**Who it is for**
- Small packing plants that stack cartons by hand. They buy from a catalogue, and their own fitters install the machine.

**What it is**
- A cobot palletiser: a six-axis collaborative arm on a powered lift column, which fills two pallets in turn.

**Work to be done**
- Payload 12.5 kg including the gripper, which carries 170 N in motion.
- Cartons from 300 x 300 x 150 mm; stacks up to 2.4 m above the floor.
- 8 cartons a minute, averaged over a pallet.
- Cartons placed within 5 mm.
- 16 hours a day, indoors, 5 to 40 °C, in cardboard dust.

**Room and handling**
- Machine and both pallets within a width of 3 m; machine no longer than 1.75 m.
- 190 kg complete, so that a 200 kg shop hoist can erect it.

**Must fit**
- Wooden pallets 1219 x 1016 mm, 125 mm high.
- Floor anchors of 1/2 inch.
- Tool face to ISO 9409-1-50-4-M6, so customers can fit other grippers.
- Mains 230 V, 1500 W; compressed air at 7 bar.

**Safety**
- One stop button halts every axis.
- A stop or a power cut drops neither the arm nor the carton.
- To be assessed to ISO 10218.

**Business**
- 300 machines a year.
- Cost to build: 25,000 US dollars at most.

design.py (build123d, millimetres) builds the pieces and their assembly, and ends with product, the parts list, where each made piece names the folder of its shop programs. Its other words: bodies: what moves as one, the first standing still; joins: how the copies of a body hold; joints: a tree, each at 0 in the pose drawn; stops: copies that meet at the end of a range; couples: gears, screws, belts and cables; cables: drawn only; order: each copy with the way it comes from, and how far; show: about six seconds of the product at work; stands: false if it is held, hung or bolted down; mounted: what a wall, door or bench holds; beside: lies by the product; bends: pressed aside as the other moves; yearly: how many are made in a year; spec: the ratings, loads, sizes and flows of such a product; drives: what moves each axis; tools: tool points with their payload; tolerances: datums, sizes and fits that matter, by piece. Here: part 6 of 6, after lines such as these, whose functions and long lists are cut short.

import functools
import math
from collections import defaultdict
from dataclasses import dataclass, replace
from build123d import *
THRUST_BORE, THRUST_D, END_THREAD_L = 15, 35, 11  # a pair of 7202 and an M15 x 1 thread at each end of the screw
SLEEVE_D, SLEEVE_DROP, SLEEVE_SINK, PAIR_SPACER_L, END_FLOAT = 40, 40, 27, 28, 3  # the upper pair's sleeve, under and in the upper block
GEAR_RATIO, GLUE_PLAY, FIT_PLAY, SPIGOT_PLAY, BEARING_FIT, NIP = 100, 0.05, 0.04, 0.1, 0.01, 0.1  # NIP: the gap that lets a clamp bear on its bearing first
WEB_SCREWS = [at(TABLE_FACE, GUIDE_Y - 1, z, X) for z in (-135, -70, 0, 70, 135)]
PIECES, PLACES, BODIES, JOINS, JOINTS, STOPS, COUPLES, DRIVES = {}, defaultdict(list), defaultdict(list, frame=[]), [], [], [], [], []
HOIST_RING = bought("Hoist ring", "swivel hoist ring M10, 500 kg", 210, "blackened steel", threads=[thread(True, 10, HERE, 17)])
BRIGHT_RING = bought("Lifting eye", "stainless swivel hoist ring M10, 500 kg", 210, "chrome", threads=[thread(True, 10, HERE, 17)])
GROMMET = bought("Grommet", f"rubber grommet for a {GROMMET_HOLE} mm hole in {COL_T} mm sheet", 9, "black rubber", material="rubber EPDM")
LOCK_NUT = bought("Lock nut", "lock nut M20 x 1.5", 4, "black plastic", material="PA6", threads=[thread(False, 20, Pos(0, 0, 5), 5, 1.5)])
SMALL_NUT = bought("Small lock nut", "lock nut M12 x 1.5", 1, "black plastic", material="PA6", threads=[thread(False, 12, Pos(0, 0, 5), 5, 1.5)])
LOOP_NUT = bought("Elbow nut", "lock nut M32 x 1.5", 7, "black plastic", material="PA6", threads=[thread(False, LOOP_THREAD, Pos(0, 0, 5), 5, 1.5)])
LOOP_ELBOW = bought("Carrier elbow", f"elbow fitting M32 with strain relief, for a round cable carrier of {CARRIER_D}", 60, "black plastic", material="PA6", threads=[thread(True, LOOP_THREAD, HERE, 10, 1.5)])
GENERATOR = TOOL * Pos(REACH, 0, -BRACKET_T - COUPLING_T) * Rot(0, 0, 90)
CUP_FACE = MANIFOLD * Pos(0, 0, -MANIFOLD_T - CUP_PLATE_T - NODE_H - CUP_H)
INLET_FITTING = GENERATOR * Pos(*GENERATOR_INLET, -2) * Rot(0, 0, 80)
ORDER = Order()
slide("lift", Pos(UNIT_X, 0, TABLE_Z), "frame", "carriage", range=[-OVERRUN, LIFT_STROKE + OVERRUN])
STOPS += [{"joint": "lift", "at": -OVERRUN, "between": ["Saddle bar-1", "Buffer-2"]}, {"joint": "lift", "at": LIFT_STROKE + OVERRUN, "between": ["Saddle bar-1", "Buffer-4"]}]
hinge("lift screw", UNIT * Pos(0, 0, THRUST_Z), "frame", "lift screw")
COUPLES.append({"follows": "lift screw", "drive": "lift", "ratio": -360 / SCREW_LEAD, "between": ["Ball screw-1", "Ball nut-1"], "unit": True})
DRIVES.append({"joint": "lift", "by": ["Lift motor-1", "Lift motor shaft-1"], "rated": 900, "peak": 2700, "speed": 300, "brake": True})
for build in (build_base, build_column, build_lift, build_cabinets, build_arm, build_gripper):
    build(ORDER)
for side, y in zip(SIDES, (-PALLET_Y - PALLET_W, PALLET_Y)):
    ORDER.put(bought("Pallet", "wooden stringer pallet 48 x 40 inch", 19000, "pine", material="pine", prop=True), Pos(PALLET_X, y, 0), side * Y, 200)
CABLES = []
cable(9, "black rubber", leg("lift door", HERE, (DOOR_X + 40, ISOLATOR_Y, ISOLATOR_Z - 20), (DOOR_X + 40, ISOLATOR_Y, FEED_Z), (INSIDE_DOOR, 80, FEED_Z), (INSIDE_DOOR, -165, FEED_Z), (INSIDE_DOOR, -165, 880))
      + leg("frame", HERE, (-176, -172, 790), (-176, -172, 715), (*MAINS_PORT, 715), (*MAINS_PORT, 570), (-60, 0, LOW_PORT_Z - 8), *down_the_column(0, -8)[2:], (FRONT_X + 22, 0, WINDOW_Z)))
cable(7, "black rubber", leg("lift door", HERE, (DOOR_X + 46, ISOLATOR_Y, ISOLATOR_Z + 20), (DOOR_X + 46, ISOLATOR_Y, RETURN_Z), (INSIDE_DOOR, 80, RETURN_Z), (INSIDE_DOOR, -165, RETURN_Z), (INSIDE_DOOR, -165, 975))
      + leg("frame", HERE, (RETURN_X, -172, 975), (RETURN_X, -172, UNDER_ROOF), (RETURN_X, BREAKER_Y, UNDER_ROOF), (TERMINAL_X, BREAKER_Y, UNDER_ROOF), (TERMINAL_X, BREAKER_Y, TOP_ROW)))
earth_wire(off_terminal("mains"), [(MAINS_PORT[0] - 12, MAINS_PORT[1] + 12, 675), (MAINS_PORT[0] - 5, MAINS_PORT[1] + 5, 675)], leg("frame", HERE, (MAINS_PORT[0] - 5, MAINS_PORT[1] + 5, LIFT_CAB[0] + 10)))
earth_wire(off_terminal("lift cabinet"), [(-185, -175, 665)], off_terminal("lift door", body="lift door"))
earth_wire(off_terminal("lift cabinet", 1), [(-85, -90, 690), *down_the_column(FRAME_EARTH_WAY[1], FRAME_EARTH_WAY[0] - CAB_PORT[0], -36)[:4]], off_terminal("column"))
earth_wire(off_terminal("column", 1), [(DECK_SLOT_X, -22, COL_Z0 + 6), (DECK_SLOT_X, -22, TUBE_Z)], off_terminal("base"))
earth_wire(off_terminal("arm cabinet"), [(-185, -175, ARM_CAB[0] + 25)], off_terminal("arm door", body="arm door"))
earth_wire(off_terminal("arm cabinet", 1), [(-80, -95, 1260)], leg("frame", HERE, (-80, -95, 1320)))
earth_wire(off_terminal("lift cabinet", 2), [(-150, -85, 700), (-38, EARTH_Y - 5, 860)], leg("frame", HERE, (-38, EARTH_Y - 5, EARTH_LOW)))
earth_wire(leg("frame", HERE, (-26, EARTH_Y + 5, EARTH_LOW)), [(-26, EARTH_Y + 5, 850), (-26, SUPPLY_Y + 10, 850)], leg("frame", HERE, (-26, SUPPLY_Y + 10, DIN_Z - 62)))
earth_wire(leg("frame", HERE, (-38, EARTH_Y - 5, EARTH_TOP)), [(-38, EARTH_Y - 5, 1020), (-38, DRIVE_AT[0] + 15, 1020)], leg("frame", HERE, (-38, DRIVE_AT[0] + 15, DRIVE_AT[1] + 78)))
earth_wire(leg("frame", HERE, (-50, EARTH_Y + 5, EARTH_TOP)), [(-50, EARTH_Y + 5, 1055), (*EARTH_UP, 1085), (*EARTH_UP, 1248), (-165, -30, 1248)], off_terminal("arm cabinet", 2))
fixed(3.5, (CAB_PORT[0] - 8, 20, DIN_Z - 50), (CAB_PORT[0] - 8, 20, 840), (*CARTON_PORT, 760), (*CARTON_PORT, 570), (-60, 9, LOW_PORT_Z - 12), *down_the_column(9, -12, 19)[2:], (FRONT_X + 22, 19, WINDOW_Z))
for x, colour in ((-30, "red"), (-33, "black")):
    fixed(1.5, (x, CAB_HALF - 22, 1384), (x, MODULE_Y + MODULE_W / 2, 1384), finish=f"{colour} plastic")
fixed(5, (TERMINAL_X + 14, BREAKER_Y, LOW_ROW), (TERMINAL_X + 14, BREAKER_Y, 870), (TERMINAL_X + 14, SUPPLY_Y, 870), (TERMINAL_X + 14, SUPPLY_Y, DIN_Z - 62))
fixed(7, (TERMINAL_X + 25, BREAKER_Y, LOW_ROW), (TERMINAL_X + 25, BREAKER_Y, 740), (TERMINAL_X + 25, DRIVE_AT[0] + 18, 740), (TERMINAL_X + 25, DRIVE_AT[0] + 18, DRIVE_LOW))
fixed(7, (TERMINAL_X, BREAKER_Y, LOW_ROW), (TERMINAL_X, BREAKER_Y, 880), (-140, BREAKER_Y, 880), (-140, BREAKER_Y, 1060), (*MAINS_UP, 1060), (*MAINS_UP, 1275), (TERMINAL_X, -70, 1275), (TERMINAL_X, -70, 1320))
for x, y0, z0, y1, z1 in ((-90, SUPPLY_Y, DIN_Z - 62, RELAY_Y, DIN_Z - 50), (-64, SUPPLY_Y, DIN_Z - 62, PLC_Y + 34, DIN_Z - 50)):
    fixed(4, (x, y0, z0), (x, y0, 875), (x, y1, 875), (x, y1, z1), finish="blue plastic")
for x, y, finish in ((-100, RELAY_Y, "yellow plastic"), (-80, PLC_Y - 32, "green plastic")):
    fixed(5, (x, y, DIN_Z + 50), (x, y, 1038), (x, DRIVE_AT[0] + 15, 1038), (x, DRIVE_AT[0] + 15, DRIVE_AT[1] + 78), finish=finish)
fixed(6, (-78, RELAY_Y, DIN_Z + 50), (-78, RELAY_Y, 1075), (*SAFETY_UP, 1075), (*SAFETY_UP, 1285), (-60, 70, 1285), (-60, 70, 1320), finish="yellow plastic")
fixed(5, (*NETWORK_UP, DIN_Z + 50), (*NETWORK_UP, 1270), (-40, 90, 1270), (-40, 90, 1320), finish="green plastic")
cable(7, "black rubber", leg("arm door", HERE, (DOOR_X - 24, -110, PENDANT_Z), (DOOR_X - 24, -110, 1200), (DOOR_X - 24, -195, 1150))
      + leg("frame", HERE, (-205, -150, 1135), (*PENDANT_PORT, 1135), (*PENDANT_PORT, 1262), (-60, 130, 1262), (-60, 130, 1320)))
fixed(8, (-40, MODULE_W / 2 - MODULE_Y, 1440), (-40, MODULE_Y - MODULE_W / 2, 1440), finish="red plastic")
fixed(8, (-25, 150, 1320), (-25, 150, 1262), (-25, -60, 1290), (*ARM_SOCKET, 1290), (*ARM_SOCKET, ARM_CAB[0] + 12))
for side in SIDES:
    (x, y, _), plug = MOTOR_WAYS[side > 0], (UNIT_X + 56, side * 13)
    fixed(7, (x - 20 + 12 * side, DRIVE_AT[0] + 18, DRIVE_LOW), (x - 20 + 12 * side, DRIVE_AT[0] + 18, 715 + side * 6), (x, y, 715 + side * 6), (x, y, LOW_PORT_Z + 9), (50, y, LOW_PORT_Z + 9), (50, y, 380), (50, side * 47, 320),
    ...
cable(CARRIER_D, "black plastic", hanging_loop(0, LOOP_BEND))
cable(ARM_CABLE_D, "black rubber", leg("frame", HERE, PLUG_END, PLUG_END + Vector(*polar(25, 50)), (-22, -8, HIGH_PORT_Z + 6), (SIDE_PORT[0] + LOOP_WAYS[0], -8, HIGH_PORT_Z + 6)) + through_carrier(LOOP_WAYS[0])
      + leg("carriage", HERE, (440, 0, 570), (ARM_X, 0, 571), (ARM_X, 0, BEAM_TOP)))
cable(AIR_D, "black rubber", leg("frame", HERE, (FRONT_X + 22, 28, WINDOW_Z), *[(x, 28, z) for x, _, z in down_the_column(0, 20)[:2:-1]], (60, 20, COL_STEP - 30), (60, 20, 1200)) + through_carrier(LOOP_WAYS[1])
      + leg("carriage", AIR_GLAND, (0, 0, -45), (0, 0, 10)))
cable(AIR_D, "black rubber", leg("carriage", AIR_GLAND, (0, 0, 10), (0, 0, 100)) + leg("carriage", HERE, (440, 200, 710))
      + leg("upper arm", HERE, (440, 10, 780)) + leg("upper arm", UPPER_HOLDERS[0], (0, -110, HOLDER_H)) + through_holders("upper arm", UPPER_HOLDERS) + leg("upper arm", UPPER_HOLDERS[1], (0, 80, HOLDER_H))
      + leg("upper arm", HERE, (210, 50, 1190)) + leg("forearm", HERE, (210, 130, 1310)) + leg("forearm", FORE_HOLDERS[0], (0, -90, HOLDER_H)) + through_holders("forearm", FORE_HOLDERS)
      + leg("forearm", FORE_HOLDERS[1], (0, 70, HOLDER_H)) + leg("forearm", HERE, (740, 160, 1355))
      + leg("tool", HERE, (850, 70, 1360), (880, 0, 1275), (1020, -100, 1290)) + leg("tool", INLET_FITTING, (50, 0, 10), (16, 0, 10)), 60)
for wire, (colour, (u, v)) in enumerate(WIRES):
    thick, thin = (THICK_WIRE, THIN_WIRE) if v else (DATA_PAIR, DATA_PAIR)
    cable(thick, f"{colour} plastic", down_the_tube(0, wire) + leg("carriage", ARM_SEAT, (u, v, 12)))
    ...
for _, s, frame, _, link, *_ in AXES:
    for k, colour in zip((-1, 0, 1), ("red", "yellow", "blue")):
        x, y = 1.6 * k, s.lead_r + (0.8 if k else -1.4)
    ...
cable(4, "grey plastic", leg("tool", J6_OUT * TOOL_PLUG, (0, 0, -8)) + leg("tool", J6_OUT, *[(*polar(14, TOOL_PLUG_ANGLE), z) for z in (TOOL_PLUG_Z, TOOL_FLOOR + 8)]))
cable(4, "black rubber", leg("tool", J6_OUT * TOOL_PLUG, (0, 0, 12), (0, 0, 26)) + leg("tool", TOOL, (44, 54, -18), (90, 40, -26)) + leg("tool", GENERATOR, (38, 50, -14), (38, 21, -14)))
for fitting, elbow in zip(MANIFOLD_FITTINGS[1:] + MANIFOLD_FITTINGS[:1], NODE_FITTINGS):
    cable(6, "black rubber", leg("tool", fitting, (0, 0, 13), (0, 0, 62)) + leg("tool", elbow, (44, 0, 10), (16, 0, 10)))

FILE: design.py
product = {
    "name": "Cobot palletiser on a lift column",
    "yearly": 300,
    "pieces": PIECES,
    "bodies": dict(BODIES),
    "joins": JOINS,
    "joints": JOINTS,
    "stops": STOPS,
    "couples": COUPLES,
    "drives": DRIVES,
    "tools": [{"on": "Cup plate-1", "at": list(CUP_FACE.position), "payload_kg": 12.5}],
    # Each brush is swept aside by a saddle bar's web, and so by the table's screws that stand in it.
    "bends": [[f"Brush strip-{k + 1}", web] for k in (0, 1) for web in (f"Saddle bar-{k + 1}", *(f"Cap screw M5x20-{k * len(WEB_SCREWS) + n + 1}" for n in range(len(WEB_SCREWS))))]
             + [[f"{name} door seal-1", f"{name} cabinet door-1"] for name in ("Lift", "Arm")],
    "cables": CABLES,
    "order": list(ORDER),
    "show": [
        {"move": {"lift": 100, "base": 13, "shoulder": -48, "elbow": 1, "wrist 1": -36, "wrist 2": 5, "wrist 3": 19}, "seconds": 1.2},
        {"move": {"lift": 1100}, "seconds": 1.3},
        {"move": {"base": -78, "shoulder": -85, "elbow": 12, "wrist 1": -62, "wrist 3": 90}, "seconds": 1.3},
        {"move": {"lift": 60}, "seconds": 1.3},
        {"move": {"lift": 400, "shoulder": -55, "elbow": 5, "wrist 1": -39}, "seconds": 0.7},
        {"move": {"lift": 0, "base": 0, "shoulder": 0, "elbow": 0, "wrist 1": 0, "wrist 2": 0, "wrist 3": 0}, "seconds": 1.2},
    ],
    "stands": False,
    "mounted": [f"Anchor foot-{k + 1}" for k in range(6)],
    "beside": ["Pallet-1", "Pallet-2"],
    # The upper bearings' outer rings must slide in the sleeve without rocking.
    "tolerances": {"Bearing sleeve": {"datums": [[SLEEVE_D / 2, 0, SLEEVE_SINK / 2]], "features": [{"at": [(THRUST_D + BEARING_FIT) / 2, 0, 0], "size": "H6", "position": 0.02, "ra": 0.8}]}},
    "spec": {"grams": 190000, "volts": 230, "watts": 1500, "mates": [["Tool flange-1", "PCD 50"], ["Arm foot-1", "PCD 170"]],
             "loads": [{"on": "Cup plate-1", "newtons": 170}],
             "flows": [{"of": "air", "bar": 7, "bore": 3, "in": list((INLET_FITTING * Pos(7, 0, 10)).position), "out": list((GENERATOR * Pos(-20, 0, -14)).position)}]},
}
